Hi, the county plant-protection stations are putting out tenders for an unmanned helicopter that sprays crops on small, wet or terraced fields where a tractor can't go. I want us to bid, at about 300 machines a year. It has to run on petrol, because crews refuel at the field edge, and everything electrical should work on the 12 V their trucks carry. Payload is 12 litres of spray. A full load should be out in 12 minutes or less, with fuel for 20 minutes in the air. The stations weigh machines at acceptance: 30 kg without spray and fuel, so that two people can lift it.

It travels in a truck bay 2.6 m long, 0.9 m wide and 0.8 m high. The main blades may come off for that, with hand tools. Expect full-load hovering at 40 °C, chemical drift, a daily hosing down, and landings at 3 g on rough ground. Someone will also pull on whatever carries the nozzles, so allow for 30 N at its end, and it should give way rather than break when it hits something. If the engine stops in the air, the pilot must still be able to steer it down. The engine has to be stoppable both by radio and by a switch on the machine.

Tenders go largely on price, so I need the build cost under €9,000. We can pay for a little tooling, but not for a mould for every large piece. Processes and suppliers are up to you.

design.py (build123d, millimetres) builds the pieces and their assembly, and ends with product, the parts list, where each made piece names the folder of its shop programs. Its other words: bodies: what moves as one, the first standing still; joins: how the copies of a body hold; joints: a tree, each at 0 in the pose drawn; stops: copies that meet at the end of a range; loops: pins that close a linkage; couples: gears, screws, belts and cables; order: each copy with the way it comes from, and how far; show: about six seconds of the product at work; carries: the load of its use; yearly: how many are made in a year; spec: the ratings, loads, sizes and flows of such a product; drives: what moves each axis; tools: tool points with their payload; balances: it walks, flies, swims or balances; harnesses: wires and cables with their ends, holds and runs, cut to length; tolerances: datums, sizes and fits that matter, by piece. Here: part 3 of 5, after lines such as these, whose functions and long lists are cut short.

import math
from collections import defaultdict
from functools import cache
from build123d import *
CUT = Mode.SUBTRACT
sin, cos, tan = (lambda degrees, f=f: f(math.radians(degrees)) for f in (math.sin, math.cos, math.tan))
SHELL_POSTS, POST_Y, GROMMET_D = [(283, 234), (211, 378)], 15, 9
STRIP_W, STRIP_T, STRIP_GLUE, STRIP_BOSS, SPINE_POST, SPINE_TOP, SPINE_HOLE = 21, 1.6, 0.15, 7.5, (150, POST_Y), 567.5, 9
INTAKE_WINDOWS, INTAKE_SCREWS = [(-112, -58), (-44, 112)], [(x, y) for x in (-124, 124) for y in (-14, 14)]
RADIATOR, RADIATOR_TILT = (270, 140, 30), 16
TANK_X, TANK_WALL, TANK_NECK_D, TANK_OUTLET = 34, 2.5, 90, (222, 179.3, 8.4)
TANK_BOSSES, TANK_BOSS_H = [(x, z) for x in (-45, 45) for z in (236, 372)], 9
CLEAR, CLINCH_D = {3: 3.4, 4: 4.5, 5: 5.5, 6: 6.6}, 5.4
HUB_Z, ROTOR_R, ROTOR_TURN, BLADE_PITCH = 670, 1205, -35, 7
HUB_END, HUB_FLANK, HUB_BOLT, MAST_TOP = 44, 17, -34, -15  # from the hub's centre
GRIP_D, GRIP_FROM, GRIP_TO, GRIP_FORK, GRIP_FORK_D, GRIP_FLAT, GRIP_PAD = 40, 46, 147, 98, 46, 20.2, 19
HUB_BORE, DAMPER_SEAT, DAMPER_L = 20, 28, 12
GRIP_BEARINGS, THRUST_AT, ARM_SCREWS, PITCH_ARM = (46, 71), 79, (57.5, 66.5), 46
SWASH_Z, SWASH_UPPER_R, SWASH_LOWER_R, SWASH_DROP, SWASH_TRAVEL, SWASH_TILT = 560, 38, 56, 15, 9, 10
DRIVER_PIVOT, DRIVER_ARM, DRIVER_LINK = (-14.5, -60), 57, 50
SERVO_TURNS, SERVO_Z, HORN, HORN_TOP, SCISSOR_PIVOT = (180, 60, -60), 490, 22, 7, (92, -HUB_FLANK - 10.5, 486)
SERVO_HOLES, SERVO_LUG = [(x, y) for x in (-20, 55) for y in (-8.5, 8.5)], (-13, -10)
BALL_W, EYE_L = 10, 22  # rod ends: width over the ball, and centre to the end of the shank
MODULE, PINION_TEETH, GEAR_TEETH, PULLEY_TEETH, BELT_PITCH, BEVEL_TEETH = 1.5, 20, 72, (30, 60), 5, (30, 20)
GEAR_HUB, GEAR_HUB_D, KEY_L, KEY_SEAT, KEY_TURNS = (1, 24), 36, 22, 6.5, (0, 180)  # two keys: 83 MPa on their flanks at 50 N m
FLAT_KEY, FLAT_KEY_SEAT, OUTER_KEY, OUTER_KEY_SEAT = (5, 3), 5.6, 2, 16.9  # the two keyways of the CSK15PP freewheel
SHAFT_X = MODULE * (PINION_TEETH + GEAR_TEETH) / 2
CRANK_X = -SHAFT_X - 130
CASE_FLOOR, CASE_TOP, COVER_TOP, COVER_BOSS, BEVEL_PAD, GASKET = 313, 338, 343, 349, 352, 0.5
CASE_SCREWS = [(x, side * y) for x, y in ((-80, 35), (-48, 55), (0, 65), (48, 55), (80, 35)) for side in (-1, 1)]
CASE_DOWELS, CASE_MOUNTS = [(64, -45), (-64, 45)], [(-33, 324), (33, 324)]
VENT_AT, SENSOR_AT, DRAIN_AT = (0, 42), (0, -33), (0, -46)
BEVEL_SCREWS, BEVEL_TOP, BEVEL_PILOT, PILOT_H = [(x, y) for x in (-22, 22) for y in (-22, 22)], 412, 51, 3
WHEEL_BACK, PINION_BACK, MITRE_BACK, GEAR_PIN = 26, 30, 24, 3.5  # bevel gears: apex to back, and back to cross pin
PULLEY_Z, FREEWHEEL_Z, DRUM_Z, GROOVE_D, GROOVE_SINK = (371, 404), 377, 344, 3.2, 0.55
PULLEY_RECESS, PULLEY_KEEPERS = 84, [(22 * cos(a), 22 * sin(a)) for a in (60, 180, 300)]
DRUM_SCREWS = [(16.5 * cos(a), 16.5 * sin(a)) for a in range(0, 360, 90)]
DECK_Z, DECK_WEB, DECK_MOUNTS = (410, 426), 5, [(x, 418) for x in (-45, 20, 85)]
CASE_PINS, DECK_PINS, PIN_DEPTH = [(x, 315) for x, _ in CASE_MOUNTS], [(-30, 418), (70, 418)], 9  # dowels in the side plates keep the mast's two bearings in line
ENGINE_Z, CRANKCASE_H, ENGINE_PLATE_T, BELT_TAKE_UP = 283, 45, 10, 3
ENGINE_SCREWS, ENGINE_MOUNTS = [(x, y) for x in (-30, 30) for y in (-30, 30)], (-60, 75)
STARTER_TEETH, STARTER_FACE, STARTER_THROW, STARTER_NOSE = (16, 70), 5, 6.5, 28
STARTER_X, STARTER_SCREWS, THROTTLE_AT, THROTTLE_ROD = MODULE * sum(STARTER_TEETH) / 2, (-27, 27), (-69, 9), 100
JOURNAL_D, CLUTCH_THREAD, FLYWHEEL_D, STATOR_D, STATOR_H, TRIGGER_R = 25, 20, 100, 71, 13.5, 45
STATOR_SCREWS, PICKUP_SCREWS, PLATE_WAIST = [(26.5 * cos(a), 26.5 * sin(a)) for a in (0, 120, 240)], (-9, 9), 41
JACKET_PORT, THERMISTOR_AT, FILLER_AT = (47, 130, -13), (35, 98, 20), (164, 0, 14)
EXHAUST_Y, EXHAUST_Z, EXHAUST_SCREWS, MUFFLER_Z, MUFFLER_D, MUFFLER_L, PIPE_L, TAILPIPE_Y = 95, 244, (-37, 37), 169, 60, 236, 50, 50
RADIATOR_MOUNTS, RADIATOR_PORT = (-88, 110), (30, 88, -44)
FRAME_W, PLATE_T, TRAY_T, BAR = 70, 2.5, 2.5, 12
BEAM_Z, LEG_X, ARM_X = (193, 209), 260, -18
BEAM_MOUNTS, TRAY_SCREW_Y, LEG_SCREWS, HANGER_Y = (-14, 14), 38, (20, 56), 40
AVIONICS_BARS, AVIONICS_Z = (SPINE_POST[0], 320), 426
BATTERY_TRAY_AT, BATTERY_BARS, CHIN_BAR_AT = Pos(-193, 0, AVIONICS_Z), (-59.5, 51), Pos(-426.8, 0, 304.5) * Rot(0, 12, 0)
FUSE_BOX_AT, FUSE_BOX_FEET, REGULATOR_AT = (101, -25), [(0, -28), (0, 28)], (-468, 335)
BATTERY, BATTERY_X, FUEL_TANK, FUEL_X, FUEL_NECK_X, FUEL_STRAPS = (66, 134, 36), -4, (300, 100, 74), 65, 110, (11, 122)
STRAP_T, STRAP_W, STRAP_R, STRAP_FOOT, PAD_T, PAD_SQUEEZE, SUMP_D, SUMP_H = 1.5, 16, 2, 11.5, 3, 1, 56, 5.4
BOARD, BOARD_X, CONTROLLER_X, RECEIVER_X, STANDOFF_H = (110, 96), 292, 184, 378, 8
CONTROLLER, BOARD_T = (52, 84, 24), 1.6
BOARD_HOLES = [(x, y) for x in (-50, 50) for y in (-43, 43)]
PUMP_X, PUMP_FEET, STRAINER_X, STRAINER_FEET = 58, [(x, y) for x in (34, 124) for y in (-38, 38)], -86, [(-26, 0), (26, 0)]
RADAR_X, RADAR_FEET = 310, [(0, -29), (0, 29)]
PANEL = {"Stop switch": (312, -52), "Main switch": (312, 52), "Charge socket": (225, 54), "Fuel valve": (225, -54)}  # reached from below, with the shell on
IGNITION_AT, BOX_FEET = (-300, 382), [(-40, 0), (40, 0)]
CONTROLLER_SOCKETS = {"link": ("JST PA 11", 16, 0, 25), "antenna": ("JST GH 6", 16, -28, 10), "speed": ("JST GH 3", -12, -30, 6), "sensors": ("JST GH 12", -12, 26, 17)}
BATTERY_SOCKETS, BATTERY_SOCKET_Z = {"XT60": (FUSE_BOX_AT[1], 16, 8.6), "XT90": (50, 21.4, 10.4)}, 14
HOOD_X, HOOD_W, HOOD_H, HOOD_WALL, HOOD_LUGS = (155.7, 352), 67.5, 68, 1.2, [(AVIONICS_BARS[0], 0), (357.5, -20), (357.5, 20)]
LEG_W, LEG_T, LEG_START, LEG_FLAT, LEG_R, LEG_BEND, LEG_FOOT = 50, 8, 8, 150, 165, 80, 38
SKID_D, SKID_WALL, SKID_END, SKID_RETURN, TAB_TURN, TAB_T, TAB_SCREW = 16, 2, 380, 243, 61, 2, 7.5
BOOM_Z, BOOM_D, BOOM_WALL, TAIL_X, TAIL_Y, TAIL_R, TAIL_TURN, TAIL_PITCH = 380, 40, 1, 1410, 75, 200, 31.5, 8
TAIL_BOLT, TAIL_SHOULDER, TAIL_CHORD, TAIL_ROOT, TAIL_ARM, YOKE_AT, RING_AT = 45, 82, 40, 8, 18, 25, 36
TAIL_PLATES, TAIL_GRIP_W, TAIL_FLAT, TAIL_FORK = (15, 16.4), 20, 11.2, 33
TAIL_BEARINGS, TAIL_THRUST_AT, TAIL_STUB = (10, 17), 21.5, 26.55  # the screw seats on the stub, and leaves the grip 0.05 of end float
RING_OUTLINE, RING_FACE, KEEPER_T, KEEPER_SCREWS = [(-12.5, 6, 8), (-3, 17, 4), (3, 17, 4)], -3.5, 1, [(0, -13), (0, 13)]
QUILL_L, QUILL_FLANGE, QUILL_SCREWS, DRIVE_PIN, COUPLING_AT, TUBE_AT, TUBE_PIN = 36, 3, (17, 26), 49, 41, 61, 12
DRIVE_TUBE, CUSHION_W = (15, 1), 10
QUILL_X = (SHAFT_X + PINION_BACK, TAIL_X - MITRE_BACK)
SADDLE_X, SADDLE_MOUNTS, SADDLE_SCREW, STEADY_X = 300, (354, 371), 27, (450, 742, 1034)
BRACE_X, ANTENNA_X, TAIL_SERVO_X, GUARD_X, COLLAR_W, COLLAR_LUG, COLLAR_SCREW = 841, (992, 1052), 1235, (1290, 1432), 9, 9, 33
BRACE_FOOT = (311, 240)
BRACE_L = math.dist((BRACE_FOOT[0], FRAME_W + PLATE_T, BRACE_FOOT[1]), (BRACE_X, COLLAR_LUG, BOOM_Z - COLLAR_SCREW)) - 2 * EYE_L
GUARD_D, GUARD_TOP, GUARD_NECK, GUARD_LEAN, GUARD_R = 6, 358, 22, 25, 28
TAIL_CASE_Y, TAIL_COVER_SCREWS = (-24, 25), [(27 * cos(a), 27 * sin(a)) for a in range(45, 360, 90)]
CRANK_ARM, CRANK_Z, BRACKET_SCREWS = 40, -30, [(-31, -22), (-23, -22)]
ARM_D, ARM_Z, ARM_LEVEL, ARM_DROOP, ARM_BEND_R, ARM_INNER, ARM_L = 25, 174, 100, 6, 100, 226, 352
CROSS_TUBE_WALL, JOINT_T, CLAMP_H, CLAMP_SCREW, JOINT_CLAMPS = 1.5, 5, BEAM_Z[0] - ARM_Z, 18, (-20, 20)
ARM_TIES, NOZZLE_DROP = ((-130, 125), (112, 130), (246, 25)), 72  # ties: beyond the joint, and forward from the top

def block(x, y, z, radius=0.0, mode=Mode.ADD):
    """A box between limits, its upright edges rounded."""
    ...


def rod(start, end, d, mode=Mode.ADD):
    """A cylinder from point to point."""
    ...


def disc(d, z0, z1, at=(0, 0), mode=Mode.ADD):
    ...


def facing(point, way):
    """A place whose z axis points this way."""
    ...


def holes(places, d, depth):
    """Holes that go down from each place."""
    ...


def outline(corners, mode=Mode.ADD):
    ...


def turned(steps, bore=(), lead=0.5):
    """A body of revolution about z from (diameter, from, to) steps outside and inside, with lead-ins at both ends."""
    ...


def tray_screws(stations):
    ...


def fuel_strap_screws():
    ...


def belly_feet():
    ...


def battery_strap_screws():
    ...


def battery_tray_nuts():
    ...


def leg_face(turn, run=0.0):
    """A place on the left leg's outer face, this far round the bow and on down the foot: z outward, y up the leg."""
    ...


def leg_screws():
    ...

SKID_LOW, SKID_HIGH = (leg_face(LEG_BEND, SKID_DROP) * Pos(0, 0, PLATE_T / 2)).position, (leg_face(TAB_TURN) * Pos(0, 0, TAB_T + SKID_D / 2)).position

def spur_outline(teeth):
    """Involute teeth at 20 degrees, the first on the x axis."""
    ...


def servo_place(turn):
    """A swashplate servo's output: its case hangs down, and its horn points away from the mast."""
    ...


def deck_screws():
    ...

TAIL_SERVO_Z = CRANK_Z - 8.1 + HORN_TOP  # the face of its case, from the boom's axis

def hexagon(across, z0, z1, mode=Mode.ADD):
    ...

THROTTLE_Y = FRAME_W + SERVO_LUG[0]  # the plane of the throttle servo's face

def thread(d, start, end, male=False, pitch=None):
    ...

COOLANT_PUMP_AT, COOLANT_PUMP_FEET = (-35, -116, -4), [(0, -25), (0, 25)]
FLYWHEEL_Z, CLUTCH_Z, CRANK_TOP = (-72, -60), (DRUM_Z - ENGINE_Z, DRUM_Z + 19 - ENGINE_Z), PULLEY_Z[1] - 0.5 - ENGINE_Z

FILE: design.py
def footed(size, feet, radius=4.0, clear=CLEAR[4]):
    """A unit's case on z = 0, between x limits and this wide and high, with a 3 mm foot at each screw."""
    x, width, high = size
    block(x, (-width / 2, width / 2), (0, high), radius)
    for u, v in feet:
        reach_x, reach_y = (sorted((u + math.copysign(6, u), 0)), (-6, 6)) if v == 0 else ((u - 6, u + 6), sorted((v + math.copysign(6, v), 0)))
        block(reach_x, reach_y, (0, 3), 3)
    holes([Pos(u, v, 3) for u, v in feet], clear, 3)


def make_starter():
    with BuildPart() as starter:
        footed(((-20, 20), 40, 78), [(0, y) for y in STARTER_SCREWS], 19, CLEAR[5])
        block((-12, 12), (-21.5, 21.5), (34, 76), 2)
        disc(STARTER_NOSE, -ENGINE_PLATE_T, 0)
        disc(10.06, -ENGINE_PLATE_T, 14, mode=CUT)
    return starter.part


def make_starter_pinion():
    """Withdrawn; the solenoid throws it down into the ring before the motor turns."""
    low = FLYWHEEL_Z[0] + CRANKCASE_H + STARTER_THROW
    with BuildPart() as pinion:
        extrude(Pos(0, 0, low) * spur_outline(STARTER_TEETH[0]), STARTER_FACE + 1, dir=(0, 0, 1))
        disc(10, low, 14)
    return pinion.part


def make_coolant_pump():
    with BuildPart() as pump:
        footed(((-19, 19), 38, 36), COOLANT_PUMP_FEET, 12)
        rod((0, 0, 20), (50, 0, 20), 30)
        disc(11, 36, 48)
        disc(10, 0, 14, mode=CUT)  # outlet, into the jacket
        disc(16.4, 0, 1.6, mode=CUT)  # O-ring 12 x 2
    return pump.part


RADIATOR_THREADS = ([thread(5, (x, side * FRAME_W, -RADIATOR[2] / 2), (x, side * (FRAME_W - 12), -RADIATOR[2] / 2)) for x in RADIATOR_MOUNTS for side in (-1, 1)]
                    + [thread(4, (x, y, 0), (x, y, -10)) for x, y in INTAKE_SCREWS])


def make_radiator():
    """z = 0 is its upper face."""
    (length, width, thick), (x, y, z) = RADIATOR, RADIATOR_PORT
    with BuildPart() as radiator:
        with BuildSketch():
            Rectangle(length, width)
            with GridLocations(0, 8, 1, 14):
                Rectangle(length - 46, 4, mode=CUT)
            with Locations(*((sum(RADIATOR_MOUNTS) / 2, side * 60) for side in (-1, 1))):
                Rectangle(180, 4, mode=CUT)
        extrude(amount=-thick)
        for side in (-1, 1):
            block((x - 10, x + 6), sorted((side * width / 2, side * (y + 10))), (-26, -6), 3)
            disc(11, z, -26, (x, side * y))
        filler, _, top = FILLER_AT  # the highest point of the circuit, where it is filled and bleeds itself
        rod((length / 2, 0, -9), (filler, 0, -9), 14)
        disc(22, -20, top, (filler, 0))
        disc(16, -16, top, (filler, 0), CUT)
        rod((filler, 9, -5), (filler, 21, -5), 3.6)
        for hole in RADIATOR_THREADS:
            rod(hole["from"], hole["to"], hole["d"], CUT)
    return radiator.part


def make_radiator_cap():
    with BuildPart() as cap:
        turned([(30, -9, 4)], lead=1)
        disc(22, -9, 0, mode=CUT)
    return cap.part


def make_coolant_bottle():
    with BuildPart() as bottle:
        footed(((-32, 32), 50, 36), BOX_FEET, 10)
        rod((14, -25, 18), (14, -38, 18), 24)
        rod((28, -14, 16), (40, -14, 16), 3.6)
    return bottle.part


def make_ignition_box():
    with BuildPart() as box:
        footed(((-33, 33), 44, 24), BOX_FEET)
    return box.part


def make_box(length, width, high):
    with BuildPart() as box:
        block((-length / 2, length / 2), (-width / 2, width / 2), (0, high), 3)
    return box.part


def make_battery():
    with BuildPart() as battery:
        add(make_box(*BATTERY))
        for y, width, high in BATTERY_SOCKETS.values():
            with Locations((BATTERY[0] / 2, y, BATTERY_SOCKET_Z)):
                Box(3, width, high, mode=CUT)  # XT60 and XT90 sockets
    return battery.part


def make_fuse_box():
    with BuildPart() as box:
        footed(((-14, 14), 44, 20), FUSE_BOX_FEET)
        block((-12, 12), (-20, 20), (20, 28), 3)
    return box.part


def make_regulator():
    with BuildPart() as case:
        footed(((-33, 33), 44, 16), BOX_FEET)
        with GridLocations(8, 0, 8, 1):
            block((-1, 1), (-20, 20), (16, 23))
    return case.part


def make_flight_controller():
    with BuildPart() as case:
        add(make_box(*CONTROLLER))
        for _, x, y, length in CONTROLLER_SOCKETS.values():
            with Locations((x, y, CONTROLLER[2])):
                Box(6, length, 10, mode=CUT)
    return case.part


def make_radar():
    with BuildPart() as radar:
        footed(((-22, 22), 44, 15), RADAR_FEET)
    return radar.part


def make_antenna():
    with BuildPart() as antenna:
        with BuildSketch(Plane.XZ):
            outline([(0, 0), (44, 0, 2), (44, 8, 6), (30, 20, 14), (0, 20)])
        revolve(axis=Axis.Z)
        screws = [Pos(x - sum(ANTENNA_X) / 2, 0, 20) for x in ANTENNA_X]
        holes(screws, CLEAR[4], 20)
        holes(screws, 8.5, 16)
    return antenna.part


def make_fitting(d, length, across, high, stem=(0, 0)):
    """A threaded body below z = 0 with a hexagon above."""
    with BuildPart() as fitting:
        disc(d, -length, 0)
        hexagon(across, 0, high)
        if stem[0]:
            disc(stem[0], high, high + stem[1])
    return fitting.part


def make_standoff():
    with BuildPart() as standoff:
        add(make_fitting(3, 8, 5.5, STANDOFF_H))
        holes([Pos(0, 0, STANDOFF_H)], 3, 6.5)
    return standoff.part


def make_toggle_switch():
    """Its body stands on z = 0; bush and toggle point down."""
    with BuildPart() as switch:
        block((-14, 14), (-8, 8), (0, 20), 1)
        disc(12, -11, 0)
        disc(5, -27, -11)
    return switch.part


def make_thin_nut(d, across, high):
    with BuildPart() as nut:
        hexagon(across, 0, high)
        disc(d, 0, high, mode=CUT)
    return nut.part


PUMP_IN, PUMP_OUT = (0, 14, 48), (0, -12, 24)  # the pump's ports; it hangs upside down
STRAINER_THREADS, VALVE_STEM, VALVE_L, VALVE_BALL = [thread(13, (0, side * 24, 34), (0, side * 13, 34), pitch=1.337) for side in (1, -1)], 12, 38, 11


def make_spray_pump():
    with BuildPart() as pump:
        footed(((0, 135), 60, 8), PUMP_FEET)
        block((0, 48), (-30, 30), (0, 62), 6)
        rod((48, 0, 33), (155, 0, 33), 54)
        rod(PUMP_IN, Vector(PUMP_IN) - (14, 0, 0), 8)
        rod(PUMP_OUT, Vector(PUMP_OUT) + (12, 0, 0), 13, CUT)
    return pump.part


def make_flow_meter():
    with BuildPart() as meter:
        turned([(13, -9, 0), (28, 0, 24), (16, 24, 40)])
        rod((0, -17, 32), (0, 17, 32), 6)
    return meter.part


def make_strainer():
    with BuildPart() as strainer:
        footed(((-18, 18), 36, 44), STRAINER_FEET, 16)
        disc(32, 44, 74)
        rod(*(hole["from"] for hole in STRAINER_THREADS), 18)
        rod((0, 0, 62), (30, 0, 62), 8)
        for hole in STRAINER_THREADS:
            rod(hole["from"], hole["to"], hole["d"], CUT)
    return strainer.part


def make_tank_valve():
    with BuildPart() as valve:
        add(make_fitting(13, 9, 17, 2 * VALVE_STEM, (8, VALVE_L - 2 * VALVE_STEM)))
        disc(6, -9, VALVE_L, mode=CUT)
        with Locations((0, 0, VALVE_STEM)):
            Sphere(VALVE_BALL / 2 + 0.03, mode=CUT)
        rod((0, 4, VALVE_STEM), (0, 9, VALVE_STEM), 6.06, CUT)
    return valve.part


def make_valve_handle():
    with BuildPart() as handle:  # with its stem and ball
        with Locations((0, 0, VALVE_STEM)):
            Sphere(VALVE_BALL / 2)
        disc(6, 0, VALVE_L, mode=CUT)
        rod((0, 4.1, VALVE_STEM), (0, 9, VALVE_STEM), 6)
        rod((0, 9, VALVE_STEM), (0, 16, VALVE_STEM), 11)
        block((-2.5, 2.5), (11, 16), (VALVE_STEM, VALVE_STEM + 20), 1)
    return handle.part


def make_cap(d, neck_d, skirt, top):
    with BuildPart() as cap:
        disc(d, -skirt, top)
        fillet(cap.edges().sort_by(Axis.Z)[-1], top)
        disc(neck_d, -skirt, 0, mode=CUT)
        disc(1.5, 0, top, mode=CUT)
    return cap.part


def make_fuel_cap():
    with BuildPart() as cap:
        add(make_cap(44, 36, 13, 4))
        disc(10, 4, 12)
        for end in ((0, -14, 8), (14, 0, 8), (0, 14, 8)):  # to the carburettor, from the refuelling coupling, and the vent
            rod((0, 0, 8), end, 4)
    return cap.part


def make_tank_boss():
    with BuildPart() as boss:
        turned([(24, 0, 3), (16, 3, TANK_BOSS_H)])
        holes([Pos(0, 0, TANK_BOSS_H)], 6, 8)
    return boss.part


def make_tank_outlet():
    with BuildPart() as outlet:
        turned([(8, -TANK_WALL, 0), (18, 0, 3), (8, 3, 16)], [(6, -TANK_WALL, 16)], 0)
    return outlet.part


def make_nozzle_body():
    """On the arm's axis, y inboard: clamp, hose barb, blanked second barb, stem and anti-drip valve."""
    with BuildPart() as body:
        rod((0, -16, 0), (0, 12, 0), 37)
        block((-27, 27), (-8, 8), (-6, 6), 3)
        block((-8, 24), (-9, 9), (8, 25), 4)
        rod((0, 9, 19), (0, 24, 19), 6)
        rod((19, -9, 17), (19, -52, 17), 10)
        disc(19, -NOZZLE_DROP, -12)
        rod((0, 0, -52), (0, -28, -52), 29)
        rod((0, -14, 0), (0, 12, 0), ARM_D, CUT)
    return body.part


def make_nozzle_tip():
    with BuildPart() as tip:
        turned([(14, -14, -8), (25, -8, 6)], lead=1)
        block((-17, 17), (-2, 2), (-7, 4), 1)
        disc(19, 0, 6, mode=CUT)
        disc(1.2, -14, 0, mode=CUT)
        block((-0.6, 0.6), (-8, 8), (-14, -12), mode=CUT)
    return tip.part


# ---------------------------------------------------------------- where each copy goes, on which body, and in what order

PLACES, BODIES, JOINS, JOINTS, LOOPS, STOPS = defaultdict(list), defaultdict(list, frame=[]), [], [], [], []
UP, DOWN, LEFT, RIGHT, FORE, AFT = (0, 0, 1), (0, 0, -1), (0, -1, 0), (0, 1, 0), (-1, 0, 0), (1, 0, 0)
FLIP, ALONG_X = Rot(180, 0, 0), Rot(0, 90, 0)


def xyz(v):
    return [round(c, 4) for c in (v.position if isinstance(v, Location) else v)]


def way(at, local=UP):
    """A direction of a place, in the product's frame."""
    return (at * Pos(*local)).position - at.position


def frame(origin, x, z):
    return Plane(origin, x_dir=x, z_dir=z).location


def copy(name, at, body="frame"):
    PLACES[name].append(at)
    BODIES[body].append(f"{name}-{len(PLACES[name])}")
    return BODIES[body][-1]


def joint(name, kind, on, moves, at, axis, **more):
    JOINTS.append({"name": name, "type": kind, "on": on, "moves": moves, "at": xyz(at), "axis": xyz(axis), **more})


class Bench:
    """The steps in which a sub-assembly is built."""

    def __init__(self, name, body="frame"):
        self.name, self.body, self.steps = name, body, []

    def step(self, copies, source, travel):
        self.steps.append({"put": copies, "from": xyz(source), "travel": travel} if self.steps else {"put": copies})

    def put(self, name, at, source=None, travel=60, body=None, **joins):
        """One copy, which comes in against its own z axis unless a side is given."""
        new = copy(name, at, body or self.body)
        self.step([new], source or way(at), travel)
        JOINS.extend([new, other, how] for how, other in joins.items())
        return new

    def each(self, name, places, travel=40, body=None):
        """Like copies; those that come from one side go in together."""
        sides = defaultdict(list)
        for at in places:
            sides[tuple(xyz(way(at)))].append(copy(name, at, body or self.body))
        for side, copies in sides.items():
            self.step(copies, side, travel)

    def screws(self, name, places, body=None):
        self.each(name, places, int(name.split("x")[-1]) + 8, body)

    def clinch(self, sheet, places):
        for at in places:
            self.put("Clinch nut", at, travel=10, press=sheet)

    def bearing(self, size, at, shaft, housing, source=None, travel=60, **seats):
        rings = {ring: copy(f"Bearing {size} {ring}", at, body) for ring, body in (("inner", shaft), ("outer", housing))}
        self.step(list(rings.values()), source or way(at), travel)
        JOINS.extend([rings[ring], seat, "press"] for ring, seat in seats.items())
        return rings

    def take(self, other, source=UP, travel=100):
        self.steps.append({"group": other.name, "steps": other.steps})
        first = len(self.steps) == 1
        self.steps.append({"put": ["@" + other.name]} if first else {"put": ["@" + other.name], "from": xyz(source), "travel": travel})


def rod_end(bench, ball_at, toward, ball_body):
    """A rod end whose ball lies at this place, with its shank toward a point."""
    along = (Vector(toward) - ball_at.position).normalized()
    eye_at = frame(ball_at.position, along, way(ball_at) - along * way(ball_at).dot(along))
    bench.step([copy("Rod end eye", eye_at, bench.body), copy("Rod end ball", ball_at, ball_body)], -along, 20)


def link(bench, name, stud, first, second, source, travel=30):
    """A threaded rod between two rod ends. Each end is (body, the face that it is screwed to)."""
    (on, a), (to, b) = ((body, face * Pos(0, 0, BALL_W / 2)) for body, face in (first, second))
    along, made = (b.position - a.position).normalized(), Bench(name, name)
    made.put(f"Threaded rod M4x{stud}", facing((a.position + b.position) / 2 + along * (stud / 2), along))
    rod_end(made, a, b.position, on)
    rod_end(made, b, a.position, to)
    bench.take(made, source, travel)
    for body, ball in ((on, a), (to, b)):
        bench.screws("Cap screw M4x16", [ball * Pos(0, 0, BALL_W / 2)], body)
    joint(name, "ball", on, name, a, way(a), range={"tilt": [-18, 18], "lean": [-18, 18], "turn": [-50, 50]})
    LOOPS.append({"between": [name, to], "type": "ball", "at": xyz(b), "axis": xyz(way(b))})


def outside(side, x, z, out=0.0):
    """A place on the outer face of the left (-1) or right (1) side plate."""
    return frame((x, side * (FRAME_W + PLATE_T + out), z), AFT, (0, side, 0))


def dowel(bench, housing, points):
    for side in (-1, 1):
        for x, z in points:
            bench.put("Pin 3x12", outside(side, x, z, -PLATE_T - PIN_DEPTH), travel=15, press=housing)


def servo(bench, name, at, horn_turn, swing, in_sheet=False):
    horn_at = at * Rot(0, 0, horn_turn)
    case, arm = copy("Servo", at), copy("Servo horn", horn_at, name)
    bench.step([case, arm], way(at), 45)
    bench.screws(f"Button screw M4x{12 if in_sheet else 8}", [at * Pos(x, y, SERVO_LUG[1]) for x, y in SERVO_HOLES])
    if in_sheet:
        bench.each("Lock nut M4", [at * Pos(x, y, SERVO_LUG[0] - PLATE_T) * Rot(180, 0, 30) for x, y in SERVO_HOLES])
    joint(name, "hinge", "frame", name, at, way(at), range=swing)
    DRIVES.append({"joint": name, "by": [case, arm], "rated": 4.5, "peak": 6, "speed": 400})
    return horn_at * Pos(HORN, 0, HORN_TOP)


def pinion_quill(name, at, gear, back, turn):
    """A quill with its stub shaft and bevel pinion; z points into the boom."""
    bench, spin = Bench(name, "tail drive"), at * Rot(0, 0, turn)
    quill = bench.put("Quill", at, body="frame")
    stub = Bench(f"{name} shaft", "tail drive")  # the bearing at the collar goes on first, while its inner ring can be backed
    shaft = stub.put("Stub shaft", spin)
    stub.bearing("698", at * Pos(0, 0, QUILL_L - 6), "tail drive", "frame", -way(at), outer=quill, inner=shaft)
    bench.take(stub, way(at), 80)
    bench.bearing("698", at, "tail drive", "frame", -way(at), outer=quill, inner=shaft)
    bench.put(gear, spin * Pos(0, 0, -back), -way(at))
    bench.put("Spring pin", spin * facing((0, -8, -GEAR_PIN), RIGHT), press=shaft)
    bench.put("Spring pin", spin * facing((0, -8, DRIVE_PIN), RIGHT), press=shaft)
    return bench


# 9 kW at 9000 rpm through 7.2 : 1; the rotor turns clockwise seen from above
DRIVES = [{"joint": "main rotor", "by": ["Engine-1", "Crankshaft-1"], "rated": 50, "peak": 65, "speed": 7500}]
for name, body, x, axis in (("main rotor", "rotor", 0, DOWN), ("layshaft", "layshaft", -SHAFT_X, UP), ("take-off", "take-off", SHAFT_X, UP),
                            ("clutch drum", "drum", CRANK_X, UP), ("crank", "crank", CRANK_X, UP)):
    joint(name, "hinge", "frame", body, (x, 0, CASE_FLOOR + 12), axis)
joint("tail drive", "hinge", "frame", "tail drive", (QUILL_X[0], 0, BOOM_Z), FORE)
joint("tail rotor", "hinge", "frame", "tail rotor", (TAIL_X, 0, BOOM_Z), RIGHT)
HEAD = Pos(0, 0, HUB_Z) * Rot(0, 0, ROTOR_TURN)
ENGINE, TAIL = Pos(CRANK_X, 0, ENGINE_Z), Pos(TAIL_X, 0, BOOM_Z)
STATOR, THERMISTOR = ENGINE * FLIP * Pos(0, 0, CRANKCASE_H + ENGINE_PLATE_T), ENGINE * facing(THERMISTOR_AT, AFT)
PICKUP = ENGINE * frame((0, -PLATE_WAIST, -CRANKCASE_H - ENGINE_PLATE_T / 2), AFT, LEFT)


def build_gearbox():
    """The case stands on three anvils that reach up through its floor, and back each lower inner ring and shaft while things are pressed on."""
    bench, mast = Bench("gearbox"), Bench("mast", "rotor")
    mast_at = Pos(0, 0, CASE_FLOOR) * Rot(0, 0, ROTOR_TURN)
    mesh = -ROTOR_TURN * GEAR_TEETH / PINION_TEETH + 180 / PINION_TEETH
    dowel(bench, bench.put("Gear case", Pos(0, 0, CASE_FLOOR)), CASE_PINS)
    bench.bearing("6004", Pos(0, 0, CASE_FLOOR - 12), "rotor", "frame", outer="Gear case-1", inner="Mast-1")
    shafts = ((-SHAFT_X, "layshaft", "Layshaft"), (SHAFT_X, "take-off", "Takeoff shaft"))
    for x, body, shaft in shafts:
        bench.bearing("6202", Pos(x, 0, CASE_FLOOR - 11), body, "frame", outer="Gear case-1", inner=shaft + "-1")
    mast.put("Mast", mast_at)
    for at in (mast_at * Rot(0, 0, turn) for turn in KEY_TURNS):
        mast.put("Key", at * Pos(KEY_SEAT, 0, sum(GEAR_HUB) / 2), way(at, AFT), press="Mast-1")
    mast.put("Main gear", mast_at, DOWN, press="Mast-1")
    mast.put("Gear shim", mast_at, DOWN)
    bench.take(mast)
    cover = Bench("gear cover")
    cover.put("Gear cover", Pos(0, 0, CASE_TOP))
    for x, body, shaft in shafts:
        bench.put(shaft, Pos(x, 0, CASE_FLOOR) * Rot(0, 0, mesh), body=body)
        cover.bearing("6202", Pos(x, 0, CASE_TOP), body, "frame", DOWN, outer="Gear cover-1", inner=shaft + "-1")
    cover.put("Mast seal", Pos(0, 0, CASE_TOP + 4), press="Gear cover-1")
    cover.put("Layshaft seal", Pos(-SHAFT_X, 0, CASE_TOP + 13), press="Gear cover-1")
    cover.put("Vent", Pos(*VENT_AT, COVER_BOSS))
    cover.put("Speed sensor", Pos(*SENSOR_AT, COVER_BOSS))  # 1 over the main gear's web, whose holes it counts
    for x, y in CASE_DOWELS:
        bench.put("Pin 3x12", Pos(x, y, CASE_TOP - 8), press="Gear case-1")
    bench.put("Case gasket", Pos(0, 0, CASE_TOP - GASKET), travel=340)
    bench.take(cover, UP, 340)
    bench.screws("Cap screw M4x12", [Pos(x, y, COVER_TOP) for x, y in CASE_SCREWS])
    bench.put("Drain plug", Pos(*DRAIN_AT, CASE_FLOOR - 9) * FLIP)
    apex = Pos(SHAFT_X, 0, BOOM_Z)
    bench.put("Bevel wheel", apex * Rot(0, 0, mesh), body="take-off")
    bench.put("Spring pin", apex * Rot(0, 0, mesh) * facing((0, -8, WHEEL_BACK - GEAR_PIN), RIGHT), travel=24, body="take-off", press="Takeoff shaft-1")
    bench.put("Bevel housing", apex, travel=80)  # on flange sealant, packed with grease, as the tail housing is; the spur gears run in oil
    bench.screws("Cap screw M4x60", [Pos(SHAFT_X + x, y, BEVEL_TOP - 7) for x, y in BEVEL_SCREWS])
    pulley, keyed = Bench("large pulley", "layshaft"), Pos(-SHAFT_X, 0, 0) * Rot(0, 0, mesh)
    pulley.put("Large pulley", keyed * Pos(0, 0, PULLEY_Z[0]))
    for z in (FREEWHEEL_Z, FREEWHEEL_Z + 11):
        JOINS.append([pulley.put("Freewheel", keyed * Pos(0, 0, z), press="Large pulley-1"), "Layshaft-1", "press"])
    pulley.put("Outer key", keyed * Pos(OUTER_KEY_SEAT, 0, FREEWHEEL_Z + 11), glue="Large pulley-1")  # retaining compound
    keepers = [keyed * Pos(x, y, FREEWHEEL_Z + 22) for x, y in PULLEY_KEEPERS]  # they hold the freewheels' outer rings down on the pulley's lip
    pulley.each("Washer M4", keepers, 10)
    pulley.screws("Button screw M4x8", [at * Pos(0, 0, 1.6) for at in keepers])
    bench.put("Layshaft sleeve", Pos(-SHAFT_X, 0, CASE_TOP + 11), body="layshaft")
    bench.put("Flat key", keyed * Pos(FLAT_KEY_SEAT, 0, FREEWHEEL_Z + 11), way(keyed, AFT), 10, "layshaft", press="Layshaft-1")
    bench.take(pulley)
    bench.put("End washer 6x20", Pos(-SHAFT_X, 0, FREEWHEEL_Z + 22), body="layshaft")
    bench.screws("Button screw M6x12", [Pos(-SHAFT_X, 0, FREEWHEEL_Z + 24)], "layshaft")
    return bench, -mesh * BEVEL_TEETH[0] / BEVEL_TEETH[1] + 180 / BEVEL_TEETH[1]


def build_deck():
    bench, horns = Bench("bearing deck"), []
    dowel(bench, bench.put("Bearing deck", Pos(0, 0, DECK_Z[0])), DECK_PINS)
    bench.bearing("6004", Pos(0, 0, DECK_Z[0]), "rotor", "frame", DOWN, outer="Bearing deck-1", inner="Mast-1")
    for k, turn in enumerate(SERVO_TURNS, 1):
        mount = Bench(f"servo mount {k}")
        mount.put("Servo mount", servo_place(turn) * Pos(0, 0, SERVO_LUG[0] - 8))
        horns.append(servo(mount, f"swash servo {k}", servo_place(turn), 90, [-35, 35]))
        bench.take(mount)
    bench.put("Scissor post", frame((SCISSOR_PIVOT[0], SCISSOR_PIVOT[1] + 4, DECK_Z[1]), UP, LEFT), UP)
    bench.screws("Cap screw M4x12", [Pos(x, y, DECK_Z[1] - DECK_WEB) * FLIP for x, y in deck_screws()])
    return bench, horns

def build_engine():
    bench, drum = Bench("engine"), Bench("clutch drum", "drum")
    lever_at = frame((CRANK_X + THROTTLE_AT[0], THROTTLE_Y, ENGINE_Z + THROTTLE_AT[1]), UP, LEFT)
    bench.step([copy("Engine", ENGINE), copy("Crankshaft", ENGINE, "crank"), copy("Throttle lever", lever_at, "throttle")], UP, 0)
    joint("throttle", "hinge", "frame", "throttle", lever_at, LEFT, range=[-37.5, 37.5])
    for up in (-1, 1):
        face = ENGINE * (Pos() if up > 0 else FLIP) * Pos(0, 0, CRANKCASE_H)
        if up > 0:
            at = ENGINE * Pos(STARTER_X, 0, -CRANKCASE_H)
            starter = [copy("Starter", at), copy("Starter pinion", at * Rot(0, 0, 180 / STARTER_TEETH[0]), "starter pinion")]
            bench.step(starter, UP, 120)
            joint("starter pinion", "slide", "frame", "starter pinion", at, DOWN, range=[0, STARTER_THROW])
            DRIVES.append({"joint": "starter pinion", "by": starter, "rated": 15, "peak": 30, "speed": 150})  # the solenoid
            bench.screws("Button screw M5x12", [ENGINE * Pos(STARTER_X, y, 3 - CRANKCASE_H) for y in STARTER_SCREWS])
        bench.put("Engine plate", face, travel=90)
        bench.screws("Button screw M6x20", [face * Pos(x, y, ENGINE_PLATE_T) for x, y in ENGINE_SCREWS])
    bench.put("Generator stator", STATOR)
    bench.screws("Cap screw M4x16", [STATOR * Pos(x, y, STATOR_H - 5.5) for x, y in STATOR_SCREWS])
    bench.put("Crank pickup", PICKUP, DOWN)
    bench.screws("Button screw M4x16", [PICKUP * Pos(x, 0, 9) for x in PICKUP_SCREWS])
    wheel = Bench("flywheel", "crank")
    rim = wheel.put("Flywheel", ENGINE * Pos(0, 0, FLYWHEEL_Z[0]))
    wheel.put("Trigger magnet", ENGINE * Pos(0, -TRIGGER_R, FLYWHEEL_Z[1] - 3), glue=rim)
    bench.take(wheel, DOWN)
    bench.put("Flywheel nut", ENGINE * Pos(0, 0, FLYWHEEL_Z[0]) * FLIP, travel=20, body="crank")
    bench.put("Clutch", Pos(CRANK_X, 0, DRUM_Z), travel=80, body="crank")
    crank = lambda z: Pos(CRANK_X, 0, z)
    drum.put("Small pulley", crank(PULLEY_Z[0]))
    drum.bearing("6901", crank(PULLEY_Z[0] - 2), "crank", "drum", DOWN, outer="Small pulley-1", inner="Crankshaft-1")
    drum.put("Drum spacer", crank(PULLEY_Z[0] + 4), body="crank")
    drum.bearing("6901", crank(PULLEY_Z[1] - 6), "crank", "drum", outer="Small pulley-1", inner="Crankshaft-1")
    drum.put("Clutch drum", crank(DRUM_Z), DOWN)
    drum.put("Pulley flange", crank(PULLEY_Z[1]))
    drum.screws("Cap screw M4x40", [crank(PULLEY_Z[1] + TRAY_T) * Pos(x, y) for x, y in DRUM_SCREWS])
    bench.take(drum)
    bench.put("End washer 6x15", crank(PULLEY_Z[1]), body="crank")
    bench.screws("Button screw M6x12", [crank(PULLEY_Z[1] + 2)], "crank")
    return bench, lever_at * Pos(HORN, 0, HORN_TOP)


def hung(x):
    return Pos(x, 0, BEAM_Z[1]) * FLIP


METER_AT = hung(PUMP_X) * frame(PUMP_OUT, UP, FORE)
VALVES = [hung(STRAINER_X) * frame(hole["from"], (side, 0, 0), (0, -side, 0)) for side, hole in zip((-1, 1), STRAINER_THREADS)]
HANGERS = [Pos(ARM_X, side * HANGER_Y, ARM_Z) * FLIP for side in (-1, 1)]
FUEL_AT = Pos(FUEL_X, 0, BEAM_Z[1] + TRAY_T + PAD_T)


def clamp_base(bench, at, source, gripped, under):
    """Returns the places of its screws, which come through so much metal."""
    bench.put("Clamp base", at * frame((0, 0, 0), FORE, LEFT), source, clamp=gripped)
    return [at * Pos(x, 0, -CLAMP_H - under) * FLIP for x in (-CLAMP_SCREW, CLAMP_SCREW)]


def build_belly():
    bench, top = Bench("belly"), BEAM_Z[1] + TRAY_T
    tray = bench.put("Belly tray", Pos(0, 0, BEAM_Z[1]))
    bench.clinch(tray, [Pos(x, y, top) for x, y in belly_feet()] + [Pos(x, y, BEAM_Z[1]) * FLIP for x, y in fuel_strap_screws()])
    hanger = Bench("spray boom hanger")
    hanger.put("Beam", Pos(ARM_X, 0, BEAM_Z[0]))
    for at in HANGERS:
        hanger.screws("Cap screw M4x16", clamp_base(hanger, at, DOWN, "Cross tube-1", 10))
    bench.take(hanger, DOWN)
    bench.put("Beam", Pos(LEG_X, 0, BEAM_Z[0]), DOWN)
    bench.screws("Button screw M4x8", [Pos(x, y, top) for x, y in tray_screws((ARM_X, LEG_X))])
    for name, x, feet in (("Spray pump", PUMP_X, PUMP_FEET), ("Strainer", STRAINER_X, STRAINER_FEET), ("Height radar", RADAR_X, RADAR_FEET)):
        bench.put(name, hung(x))
        bench.screws("Button screw M4x8", [hung(x) * Pos(u, v, 3) for u, v in feet])
    bench.put("Flow meter", METER_AT, travel=14)
    for name, at in zip(("left valve", "right valve"), VALVES):  # shut to clean the strainer; with its bowl off, they drain the tanks
        bench.step([copy("Tank valve", at), copy("Valve handle", at, name)], way(at), 14)
        joint(name, "hinge", "frame", name, at * Pos(0, 8, VALVE_STEM), way(at, RIGHT), range=[0, 90], holds_by=bench.steps[-1]["put"])
    for name, spot in PANEL.items():
        bench.put(name, Pos(*spot, top))
        bench.put("Panel nut", Pos(*spot, BEAM_Z[1]) * FLIP)
    for x in FUEL_STRAPS:
        bench.put("Pad", Pos(x, 0, top) * Rot(0, 0, 90), glue="Belly tray-1")
    bench.put("Fuel tank", FUEL_AT)
    bench.put("Fuel cap", FUEL_AT * Pos(FUEL_NECK_X, 0, FUEL_TANK[2] + 22))
    for x in FUEL_STRAPS:
        pad = bench.put("Pad", Pos(x, 0, top + PAD_T + FUEL_TANK[2] - PAD_SQUEEZE) * Rot(0, 0, 90))
        bench.put("Fuel strap", Pos(x, 0, top) * Rot(0, 0, 90), travel=100, glue=pad)
    bench.screws("Button screw M4x6", [Pos(x, y, top + STRAP_T) for x, y in fuel_strap_screws()])
    return bench


BATTERY_AT, FUSE_BOX = BATTERY_TRAY_AT * Pos(BATTERY_X, 0, TRAY_T), BATTERY_TRAY_AT * Pos(*FUSE_BOX_AT, TRAY_T)
REGULATOR = outside(1, *REGULATOR_AT, -PLATE_T) * FLIP
CHIN_POSTS = [CHIN_BAR_AT * Pos(0, side * POST_Y, 0) * FLIP for side in (-1, 1)]


def build_chin():
    bench = Bench("chin bar")
    bench.put("Cross bar", CHIN_BAR_AT * Pos(0, 0, BAR / 2))
    bench.each("Chin post", CHIN_POSTS)
    bench.screws("Button screw M4x20", [at * FLIP * Pos(0, 0, BAR) for at in CHIN_POSTS])
    return bench


def build_battery():
    bench = Bench("battery tray")
    bench.clinch(bench.put("Battery tray", BATTERY_TRAY_AT), [BATTERY_TRAY_AT * Pos(x, y) * FLIP for x, y in battery_tray_nuts()])
    for x in BATTERY_BARS:
        bench.put("Cross bar", BATTERY_TRAY_AT * Pos(x, 0, -BAR / 2), -way(BATTERY_TRAY_AT))
    bench.screws("Button screw M4x8", [BATTERY_TRAY_AT * Pos(x, y, TRAY_T) for x, y in tray_screws(BATTERY_BARS)])
    bench.put("Fuse box", FUSE_BOX)
    bench.screws("Button screw M4x8", [FUSE_BOX * Pos(x, y, 3) for x, y in FUSE_BOX_FEET])
    battery = bench.put("Battery", BATTERY_AT)
    for side in (-1, 1):
        bench.put("Pad", BATTERY_AT * frame((0, side * BATTERY[1] / 2, STRAP_W / 2 + 1), AFT, (0, side, 0)), glue=battery)
    pad = bench.put("Pad", BATTERY_AT * Pos(0, 0, BATTERY[2] - PAD_SQUEEZE))
    bench.put("Battery strap", BATTERY_AT, glue=pad)
    bench.screws("Button screw M4x6", [BATTERY_TRAY_AT * Pos(x, y, TRAY_T + STRAP_T) for x, y in battery_strap_screws()])
    return bench


DECK_TOP = AVIONICS_Z + TRAY_T
CONTROLLER_AT, BOARD_AT, RECEIVER_AT = Pos(CONTROLLER_X, 0, DECK_TOP + PAD_T), Pos(BOARD_X, 0, DECK_TOP + STANDOFF_H), Pos(RECEIVER_X, 0, DECK_TOP + PAD_T)


def build_avionics():
    bench = Bench("avionics")
    bench.clinch(bench.put("Avionics deck", Pos(0, 0, AVIONICS_Z)), [Pos(x, y, AVIONICS_Z) * FLIP for x, y in HOOD_LUGS[1:]])
    for x in AVIONICS_BARS:
        bench.put("Cross bar", Pos(x, 0, AVIONICS_Z - BAR / 2), DOWN)
    bench.screws("Button screw M4x8", [Pos(x, y, DECK_TOP) for x, y in tray_screws(AVIONICS_BARS)])
    bench.put("Spine post", Pos(*SPINE_POST, DECK_TOP))
    bench.screws("Button screw M4x25", [Pos(*SPINE_POST, AVIONICS_Z - BAR) * FLIP])
    bench.each("Standoff", [Pos(BOARD_X + x, y, DECK_TOP) for x, y in BOARD_HOLES])
    bench.each("Lock nut M3", [Pos(BOARD_X + x, y, AVIONICS_Z) * FLIP for x, y in BOARD_HOLES])
    bench.put("Power board", BOARD_AT)
    bench.screws("Button screw M3x6", [BOARD_AT * Pos(x, y, BOARD_T) for x, y in BOARD_HOLES])
    for name, at, offsets in (("Flight controller", CONTROLLER_AT, (-16, 16)), ("Receiver", RECEIVER_AT, (0,))):  # on self-adhesive damping foam
        pads = [bench.put("Pad", at * Pos(x, 0, -PAD_T) * Rot(0, 0, 90), glue="Avionics deck-1") for x in offsets]
        unit = bench.put(name, at)
        JOINS.extend([unit, pad, "glue"] for pad in pads)
    return bench


def build_muffler():
    bench, can_at = Bench("muffler"), frame((CRANK_X, MUFFLER_L / 2, MUFFLER_Z), AFT, LEFT)  # TIG welded
    can = bench.put("Muffler can", can_at)
    bench.put("Muffler end", can_at, RIGHT, weld=can)
    bench.put("Muffler end", can_at * Pos(0, 0, MUFFLER_L - 1.5), weld=can)
    bench.put("Exhaust pipe", Pos(CRANK_X, TAILPIPE_Y, MUFFLER_Z - 16) * FLIP, weld=can)
    for y in (-EXHAUST_Y, EXHAUST_Y):
        pipe = bench.put("Exhaust pipe", Pos(CRANK_X, y, EXHAUST_Z - 2 - PIPE_L), weld=can)
        bench.put("Exhaust flange", Pos(CRANK_X, y, EXHAUST_Z - 5), weld=pipe)
    bench.each("Exhaust gasket", [Pos(CRANK_X, y, EXHAUST_Z - 1) for y in (-EXHAUST_Y, EXHAUST_Y)])  # 1.2 thick as sold, drawn as its screws squeeze it
    return bench


def build_skid(side):
    bench, half = Bench(f"skid {side}"), Pos(0, 0, BEAM_Z[0]) * Rot(0, 0, 180 * (side == "right"))
    welded = Bench(f"skid weldment {side}")
    skid = welded.put("Skid", half * frame(SKID_LOW, AFT, Vector(AFT).cross(SKID_HIGH - SKID_LOW)))
    legs = [half * Pos(x, 0, 0) for x in (-LEG_X, LEG_X)]
    for leg in legs:  # TIG welded
        foot, tab = leg * leg_face(LEG_BEND), leg * leg_face(TAB_TURN)
        welded.put("Skid bracket", foot, -way(foot), weld=skid)
        welded.put("Skid tab", tab, -way(tab), weld=skid)
    bench.take(welded)
    for leg in legs:
        bench.put("Leg", leg, way(half, RIGHT))
        for row, thick in zip(leg_screws(), (PLATE_T, TAB_T)):
            bench.screws("Button screw M5x8", [leg * at * Pos(0, 0, thick) for at in row])
    return bench, [leg * Pos(0, -y, -LEG_T) * FLIP for leg in legs for y in LEG_SCREWS]


SWASH = Pos(0, 0, SWASH_Z) * Rot(0, 0, ROTOR_TURN)


def swash_arm(turn):
    return Rot(0, 0, turn) * frame((SWASH_LOWER_R - BALL_W / 2, 0, SWASH_Z - SWASH_DROP), UP, AFT)


def swash_flat(turn):
    return SWASH * Rot(0, 0, turn) * frame((SWASH_UPPER_R - BALL_W / 2, 0, 0), UP, AFT)


def build_swashplate():
    bench, lower = Bench("swashplate", "swash upper"), Bench("swash lower ring", "swash lower")
    lower.put("Swash lower ring", Pos(0, 0, SWASH_Z - SWASH_DROP))
    lower.bearing("6809", Pos(0, 0, SWASH_Z - 17), "swash upper", "swash lower", outer="Swash lower ring-1", inner="Swash upper ring-1")
    lower.screws("Button screw M4x6", [Rot(0, 0, a) * Pos(32, 0, SWASH_Z - 10) for a in SERVO_TURNS])
    bench.put("Swash upper ring", SWASH)
    bench.step([copy("Swash socket", SWASH, "swash upper"), copy("Swash ball", SWASH, "swash ball")], UP, 40)
    JOINS.append(["Swash socket-1", "Swash upper ring-1", "press"])
    bench.screws("Button screw M4x6", [SWASH * Rot(0, 0, a) * Pos(20.5, 0, 6) for a in (45, 225)])
    bench.take(lower, DOWN, 40)
    bench.put("Circlip", Pos(0, 0, SWASH_Z - 18.8), DOWN, snap="Swash upper ring-1")
    joint("collective", "slide", "rotor", "swash ball", SWASH, UP, range=[-SWASH_TRAVEL, SWASH_TRAVEL])
    joint("cyclic", "ball", "swash ball", "swash upper", SWASH, UP, range={"tilt": [-SWASH_TILT, SWASH_TILT], "lean": [-SWASH_TILT, SWASH_TILT], "turn": [-2, 2]})
    joint("swash bearing", "hinge", "swash upper", "swash lower", SWASH, UP)
    return bench


GRIPS = [HEAD * Rot(0, 0, turn) * Rot(-BLADE_PITCH, 0, 0) for turn in (0, 180)]


def build_head():
    bench = Bench("rotor head", "rotor")
    bench.put("Hub", HEAD)
    for grip in GRIPS:
        bench.put("Damper", grip * ALONG_X * Pos(0, 0, HUB_END - DAMPER_L), press="Hub-1")
    bench.put("Spindle", HEAD * ALONG_X, travel=150)
    for k, grip in enumerate(GRIPS, 1):
        body, out = f"grip {k}", lambda r: grip * ALONG_X * Pos(0, 0, r)
        holder = Bench(body, body)
        fork = holder.put("Grip", out(0))
        for r, side in zip(GRIP_BEARINGS, (-1, 1)):
            holder.bearing("6902", out(r), "rotor", body, way(out(0)) * side, 90, outer=fork, inner="Spindle-1")
        holder.put("Pitch arm", grip, way(grip, LEFT))
        holder.screws("Cap screw M4x16", [grip * facing((x, -GRIP_PAD - 8, 0), LEFT) for x in ARM_SCREWS])
        bench.put("Damper shim", out(HUB_END))
        bench.take(holder, way(out(0)))
        bench.put("Thrust shim", out(THRUST_AT - 1), travel=80, body=body)
        bench.step([copy("Thrust 51102 housing ring", out(THRUST_AT), body), copy("Thrust 51102 shaft ring", out(THRUST_AT + 6), "rotor")], way(out(0)), 80)
        bench.put("Washer M10", out(THRUST_AT + 9), travel=80)
        bench.each("Button screw M10x20", [out(THRUST_AT + 11)], 90)
        joint(f"blade pitch {k}", "hinge", "rotor", body, out(60), way(grip, FORE), range=[-9 - BLADE_PITCH, 19 - BLADE_PITCH])  # collective -2 to 12, and 7 of cyclic
    return bench


def scissor(bench, name, on, pivot, to, face, bow):
    """An arm and a link with a rod end, from a pivot to a face of the swashplate. bow: the side to which the elbow stands."""
    arm, ball, made = name + " arm", face * Pos(0, 0, BALL_W / 2), Bench(name, name + " link")
    x, y, _ = (pivot.inverse() * ball).position
    spread = math.acos((DRIVER_ARM ** 2 + x * x + y * y - DRIVER_LINK ** 2) / (2 * DRIVER_ARM * math.hypot(x, y)))
    elbow = pivot * Rot(0, 0, math.degrees(math.atan2(y, x) + bow * spread)) * Pos(DRIVER_ARM, 0, 4.1 - HUB_FLANK) * FLIP
    middle = (elbow * Pos(0, 0, 4.1)).position
    link_at = frame(middle, ball.position - middle, way(elbow))
    made.put("Driver link", link_at)
    made.put("Threaded rod M4x20", link_at * Pos(DRIVER_LINK - EYE_L + 9.5, 0, 0) * ALONG_X)
    rod_end(made, ball, middle, to)
    made.put("Driver arm", elbow * Pos(-DRIVER_ARM, 0, -HUB_FLANK - 4), way(pivot), body=arm)
    made.screws("Pivot screw 5x8", [elbow], arm)
    bench.take(made, way(face), 70)
    bench.screws("Pivot screw 5x8", [pivot], on)
    bench.screws("Cap screw M4x16", [ball * Pos(0, 0, BALL_W / 2)], to)
    joint(arm, "hinge", on, arm, pivot, way(pivot), range=[-20, 20])
    joint(made.body, "hinge", arm, made.body, elbow, way(pivot), range=[-30, 30])
    LOOPS.append({"between": [made.body, to], "type": "ball", "at": xyz(ball), "axis": xyz(way(ball))})


def link_head(bench, horns):
    for k, (turn, face) in enumerate(zip(SERVO_TURNS, horns), 1):
        link(bench, f"servo rod {k}", 30, (f"swash servo {k}", face), ("swash lower", swash_arm(turn)), way(swash_arm(turn)))
    scissor(bench, "fixed scissor", "frame", frame(SCISSOR_PIVOT, AFT, LEFT), "swash lower", facing((SWASH_LOWER_R - BALL_W, -5.5, SWASH_Z - SWASH_DROP), LEFT), -1)
    for k, (turn, grip) in enumerate(zip((0, 180), GRIPS), 1):
        side = HEAD * Rot(0, 0, turn)
        scissor(bench, f"driver {k}", "rotor", side * frame((DRIVER_PIVOT[0], -HUB_FLANK, DRIVER_PIVOT[1]), AFT, LEFT), "swash upper", swash_flat(turn), 1)
        link(bench, f"pitch link {k}", 90, (f"grip {k}", grip * frame((BALL_W / 2, -PITCH_ARM, 0), UP, FORE)), ("swash upper", swash_flat(turn - 90)), way(side, LEFT))


TAIL_HUB = TAIL * frame((0, TAIL_Y, 0), (-sin(TAIL_TURN), 0, cos(TAIL_TURN)), LEFT)
TAIL_SERVO_AT = frame((TAIL_SERVO_X, TAIL_Y - RING_AT, BOOM_Z + TAIL_SERVO_Z), FORE, DOWN)
ANTENNA_AT = Pos(sum(ANTENNA_X) / 2, 0, BOOM_Z + 30)


def build_tail_rotor():
    bench = Bench("tail rotor", "tail rotor")
    bench.put("Tail hub", TAIL_HUB * ALONG_X)
    grips = [TAIL_HUB * Rot(0, 0, turn) * Rot(-TAIL_PITCH, 0, 0) for turn in (0, 180)]
    for k, grip in enumerate(grips, 1):
        body, out = f"tail grip {k}", lambda r: grip * ALONG_X * Pos(0, 0, r)
        holder = Bench(body, body)
        fork = holder.put("Tail grip", out(0))
        for r, side in zip(TAIL_BEARINGS, (-1, 1)):
            holder.bearing("MR148", out(r), "tail rotor", body, way(out(0)) * side, outer=fork, inner="Tail hub-1")
        bench.take(holder, way(out(0)))
        bench.put("Tail thrust shim", out(TAIL_THRUST_AT - 0.5), body=body)
        bench.step([copy("Thrust F8 housing ring", out(TAIL_THRUST_AT), body), copy("Thrust F8 shaft ring", out(TAIL_STUB - 1.5), "tail rotor")], way(out(0)), 50)
        bench.put("Washer M4", out(TAIL_STUB))
        bench.each("Cap screw M4x10", [out(TAIL_STUB + 1.6)], 50)
        bench.put("Tail blade", grip, way(out(0)), body=body)
        bench.put("Tail blade bolt", grip * Pos(TAIL_BOLT, 0, TAIL_FLAT), body=body)
        bench.put("Lock nut M4", grip * Pos(TAIL_BOLT, 0, -TAIL_FLAT) * FLIP, body=body)
        joint(f"tail pitch {k}", "hinge", "tail rotor", body, out(15), way(grip, FORE), range=[-10 - TAIL_PITCH, 25 - TAIL_PITCH])
    return bench, grips


def build_tail_gearbox(turn):
    bench, shaft, cover, slider = Bench("tail gearbox"), Bench("tail shaft", "tail rotor"), Bench("tail cover"), Bench("tail slider", "tail slider")
    across = lambda y: TAIL * frame((0, y, 0), way(TAIL_HUB, AFT), RIGHT)
    bench.put("Tail housing", TAIL)
    bench.bearing("698", across(17), "tail rotor", "frame", LEFT, outer="Tail housing-1", inner="Tail shaft-1")
    bench.take(pinion_quill("rear quill", frame((QUILL_X[1], 0, BOOM_Z), UP, FORE), "Mitre gear", MITRE_BACK, -turn), FORE)
    shaft.put("Tail shaft", across(0))
    shaft.put("Mitre gear", across(0) * FLIP)
    shaft.put("Spring pin", across(GEAR_PIN - MITRE_BACK) * facing((0, -8, 0), RIGHT), press="Tail shaft-1")
    shaft.put("Tail spacer", across(-11), travel=110)
    bench.take(shaft, LEFT, 130)
    cover_at = TAIL * frame((0, TAIL_CASE_Y[0], 0), AFT, LEFT)
    cover.put("Tail cover", cover_at)
    cover.bearing("698", cover_at, "tail rotor", "frame", RIGHT, outer="Tail cover-1", inner="Tail shaft-1")
    bench.take(cover, LEFT)
    bench.screws("Cap screw M3x8", [cover_at * Pos(x, y, 3) for x, y in TAIL_COVER_SCREWS])
    bench.put("Crank bracket", TAIL, RIGHT)
    bench.screws("Cap screw M3x25", [TAIL * facing((x, TAIL_CASE_Y[1] + 20, z), RIGHT) for x, z in BRACKET_SCREWS])
    ring_at = TAIL * frame((0, TAIL_Y - RING_AT, 0), DOWN, LEFT)
    slider.put("Slider ring", ring_at, body="slider ring")
    slider.bearing("6800", ring_at * Pos(0, 0, RING_FACE), "tail slider", "slider ring", RIGHT, outer="Slider ring-1", inner="Tail slider-1")
    slider.put("Slider keeper", ring_at * Pos(0, 0, RING_FACE) * FLIP, body="slider ring")
    slider.screws("Button screw M3x6", [ring_at * Pos(x, y, RING_FACE - KEEPER_T) * FLIP for x, y in KEEPER_SCREWS], "slider ring")
    slider.put("Tail slider", TAIL_HUB)
    slider.put("Tail yoke", TAIL_HUB * Pos(0, 0, YOKE_AT), RIGHT, glue="Tail slider-1")  # retaining compound
    slider.step([copy(name, ring_at * Pos(24, 0, 0) * ALONG_X, body) for name, body in (("Ball stud", "slider ring"), ("Ball cup", "bellcrank"))], DOWN, 20)
    bench.take(slider, RIGHT)
    pivot = TAIL * Pos(-CRANK_ARM, TAIL_Y - RING_AT, CRANK_Z)
    joint("tail slider", "slide", "tail rotor", "tail slider", ring_at, LEFT, range=[-5.6, 5.1])
    joint("slider bearing", "hinge", "tail slider", "slider ring", ring_at, LEFT)
    joint("bellcrank", "hinge", "frame", "bellcrank", pivot, DOWN, range=[-8, 7.3])
    LOOPS.append({"between": ["bellcrank", "slider ring"], "type": "ball", "at": xyz(ring_at * Pos(34, 0, 0)), "axis": UP})
    rotor, grips = build_tail_rotor()
    bench.take(rotor, RIGHT)
    bench.put("Spring pin", TAIL_HUB * facing((0, -8, 0), RIGHT), body="tail rotor", press="Tail hub-1")
    for k, grip in enumerate(grips, 1):
        side, name = TAIL_HUB * Rot(0, 0, 180 * (k - 1)), f"tail link {k}"
        low, high = (grip * Pos(7.9, -TAIL_ARM, 0)).position, (side * Pos(7.9, -TAIL_ARM, YOKE_AT)).position
        bench.put("Tail link", frame(low, high - low, way(side, AFT)), RIGHT, 50, name)
        bench.screws("Pivot screw 4x4", [grip * facing((10, -TAIL_ARM, 0), FORE)], f"tail grip {k}")
        bench.screws("Pivot screw 4x4", [side * facing((5.8, -TAIL_ARM, YOKE_AT), AFT)], "tail slider")
        joint(name, "hinge", "tail slider", name, high, way(side, AFT), range=[-6, 6])
        LOOPS.append({"between": [name, f"tail grip {k}"], "at": xyz(low), "axis": xyz(way(side, AFT))})
    bench.put("Bellcrank", pivot * Pos(0, 0, -8.1), DOWN, body="bellcrank", press="Ball cup-1")
    bench.screws("Pivot screw 5x8", [pivot * FLIP])
    return bench, pivot * Pos(0, -HORN, -8.1) * FLIP


def build_tail(turn):
    bench, drive, start = Bench("tail"), Bench("drive tube", "tail drive"), frame((QUILL_X[0], 0, BOOM_Z), UP, AFT)
    spin, span = start * Rot(0, 0, turn), QUILL_X[1] - QUILL_X[0]
    bench.put("Boom", start * Pos(0, 0, QUILL_FLANGE))
    collars = [("Brace collar", BRACE_X, RIGHT, AFT), *(("Antenna collar", x, UP, AFT) for x in ANTENNA_X),
               *(("Servo collar", TAIL_SERVO_X - x, RIGHT, AFT) for x, _ in SERVO_HOLES[::-2]), ("Guard collar", GUARD_X[0], DOWN, FORE)]
    for name, x, pad, axis in collars:
        at = frame((x, 0, BOOM_Z), pad, axis)
        bench.put(name, at, AFT, QUILL_X[1] - x + 20, clamp="Boom-1")
        if name != "Brace collar":
            bench.screws("Cap screw M4x16", [at * facing((-COLLAR_LUG, -COLLAR_SCREW, 0), FORE)])
    tube_copy = drive.put("Drive tube", spin * Pos(0, 0, TUBE_AT))
    for x in STEADY_X:
        at = frame((x, 0, BOOM_Z), UP, AFT)
        rings = drive.bearing("6802", at, "tail drive", "frame", AFT, QUILL_X[1] - x, inner=tube_copy)
        JOINS.append([drive.put("Bearing cushion", at * Pos(0, 0, -CUSHION_W / 4), AFT, QUILL_X[1] - x, "frame", press=rings["outer"]), "Boom-1", "press"])
    for end in (spin, spin * Pos(0, 0, span) * FLIP):
        coupling = drive.put("Coupling", end * Pos(0, 0, COUPLING_AT), -way(end), glue=tube_copy)
        drive.put("Spring pin", end * facing((0, -8, TUBE_AT + TUBE_PIN), RIGHT), press=coupling)
    bench.take(drive, AFT, span)
    gearbox, crank_face = build_tail_gearbox(turn)
    horn_face = servo(bench, "tail servo", TAIL_SERVO_AT, -90, [-8, 7.3])
    bench.take(gearbox, AFT)
    bench.screws("Button screw M4x12", [Pos(QUILL_X[1] - x, 0, BOOM_Z + 23.5) for x in QUILL_SCREWS])
    bench.take(pinion_quill("front quill", start, "Bevel pinion", PINION_BACK, turn), FORE)
    link(bench, "tail rod", 110, ("tail servo", horn_face), ("bellcrank", crank_face), DOWN)
    guard, guard_at = Bench("tail guard"), frame((GUARD_X[0], 0, GUARD_TOP), AFT, LEFT)
    guard.put("Tail guard", guard_at)
    guard.put("Guard sleeve", Pos(GUARD_X[1], 0, GUARD_TOP - 190), travel=200, glue="Tail guard-1")
    bench.take(guard, DOWN, 40)
    bench.put("Set screw M4x5", facing((GUARD_X[0], -GUARD_D / 2 - 5, BOOM_Z - 32), LEFT))
    bench.put("Set screw M4x5", facing((GUARD_X[1] + GUARD_D / 2 + 5, 0, BOOM_Z - 27), AFT))
    bench.put("Antenna", ANTENNA_AT)
    bench.screws("Cap screw M4x12", [Pos(x, 0, BOOM_Z + 34) for x in ANTENNA_X])
    return bench


def brace_tail(bench):
    for side in (-1, 1):
        foot, head = outside(side, *BRACE_FOOT, BALL_W / 2), facing((BRACE_X, side * (COLLAR_LUG + BALL_W / 2), BOOM_Z - COLLAR_SCREW), (0, side, 0))
        at, brace = facing(foot.position, head.position - foot.position) * Pos(0, 0, EYE_L), Bench(f"brace {'left' if side < 0 else 'right'}")
        brace.put("Brace", at)
        for end, ball, other in ((at * FLIP, foot, head), (at * Pos(0, 0, BRACE_L), head, foot)):
            brace.put("Threaded rod M4x20", end * Pos(0, 0, 9.5))
            rod_end(brace, ball, other.position, "frame")
        bench.take(brace, (0, side, 0), 60)
        bench.screws("Cap screw M4x16", [foot * Pos(0, 0, BALL_W / 2)])
    bench.screws("Cap screw M4x45", [facing((BRACE_X, -COLLAR_LUG - BALL_W, BOOM_Z - COLLAR_SCREW), LEFT)])
    bench.put("Lock nut M4", head * Pos(0, 0, BALL_W / 2))


def arm_place(side, out=0.0):
    """On a spray arm's axis, this far beyond the joint: y inboard, z up."""
    return Pos(ARM_X, 0, ARM_Z) * Rot(0, 0, 90 + 90 * side) * Pos(0, -ARM_LEVEL, -ARM_BEND_R) * Rot(ARM_DROOP, 0, 0) * Pos(0, -ARM_INNER - 1 - out, ARM_BEND_R)


NOZZLES = [arm_place(side, ARM_L - 13) for side in (-1, 1)]


def clamp_cap(bench, at, gripped):
    bench.put("Clamp cap", at * frame((0, 0, 0), AFT, LEFT), way(at), clamp=gripped)
    bench.screws("Cap screw M4x30", [at * Pos(x, 0, CLAMP_H) for x in (-CLAMP_SCREW, CLAMP_SCREW)])
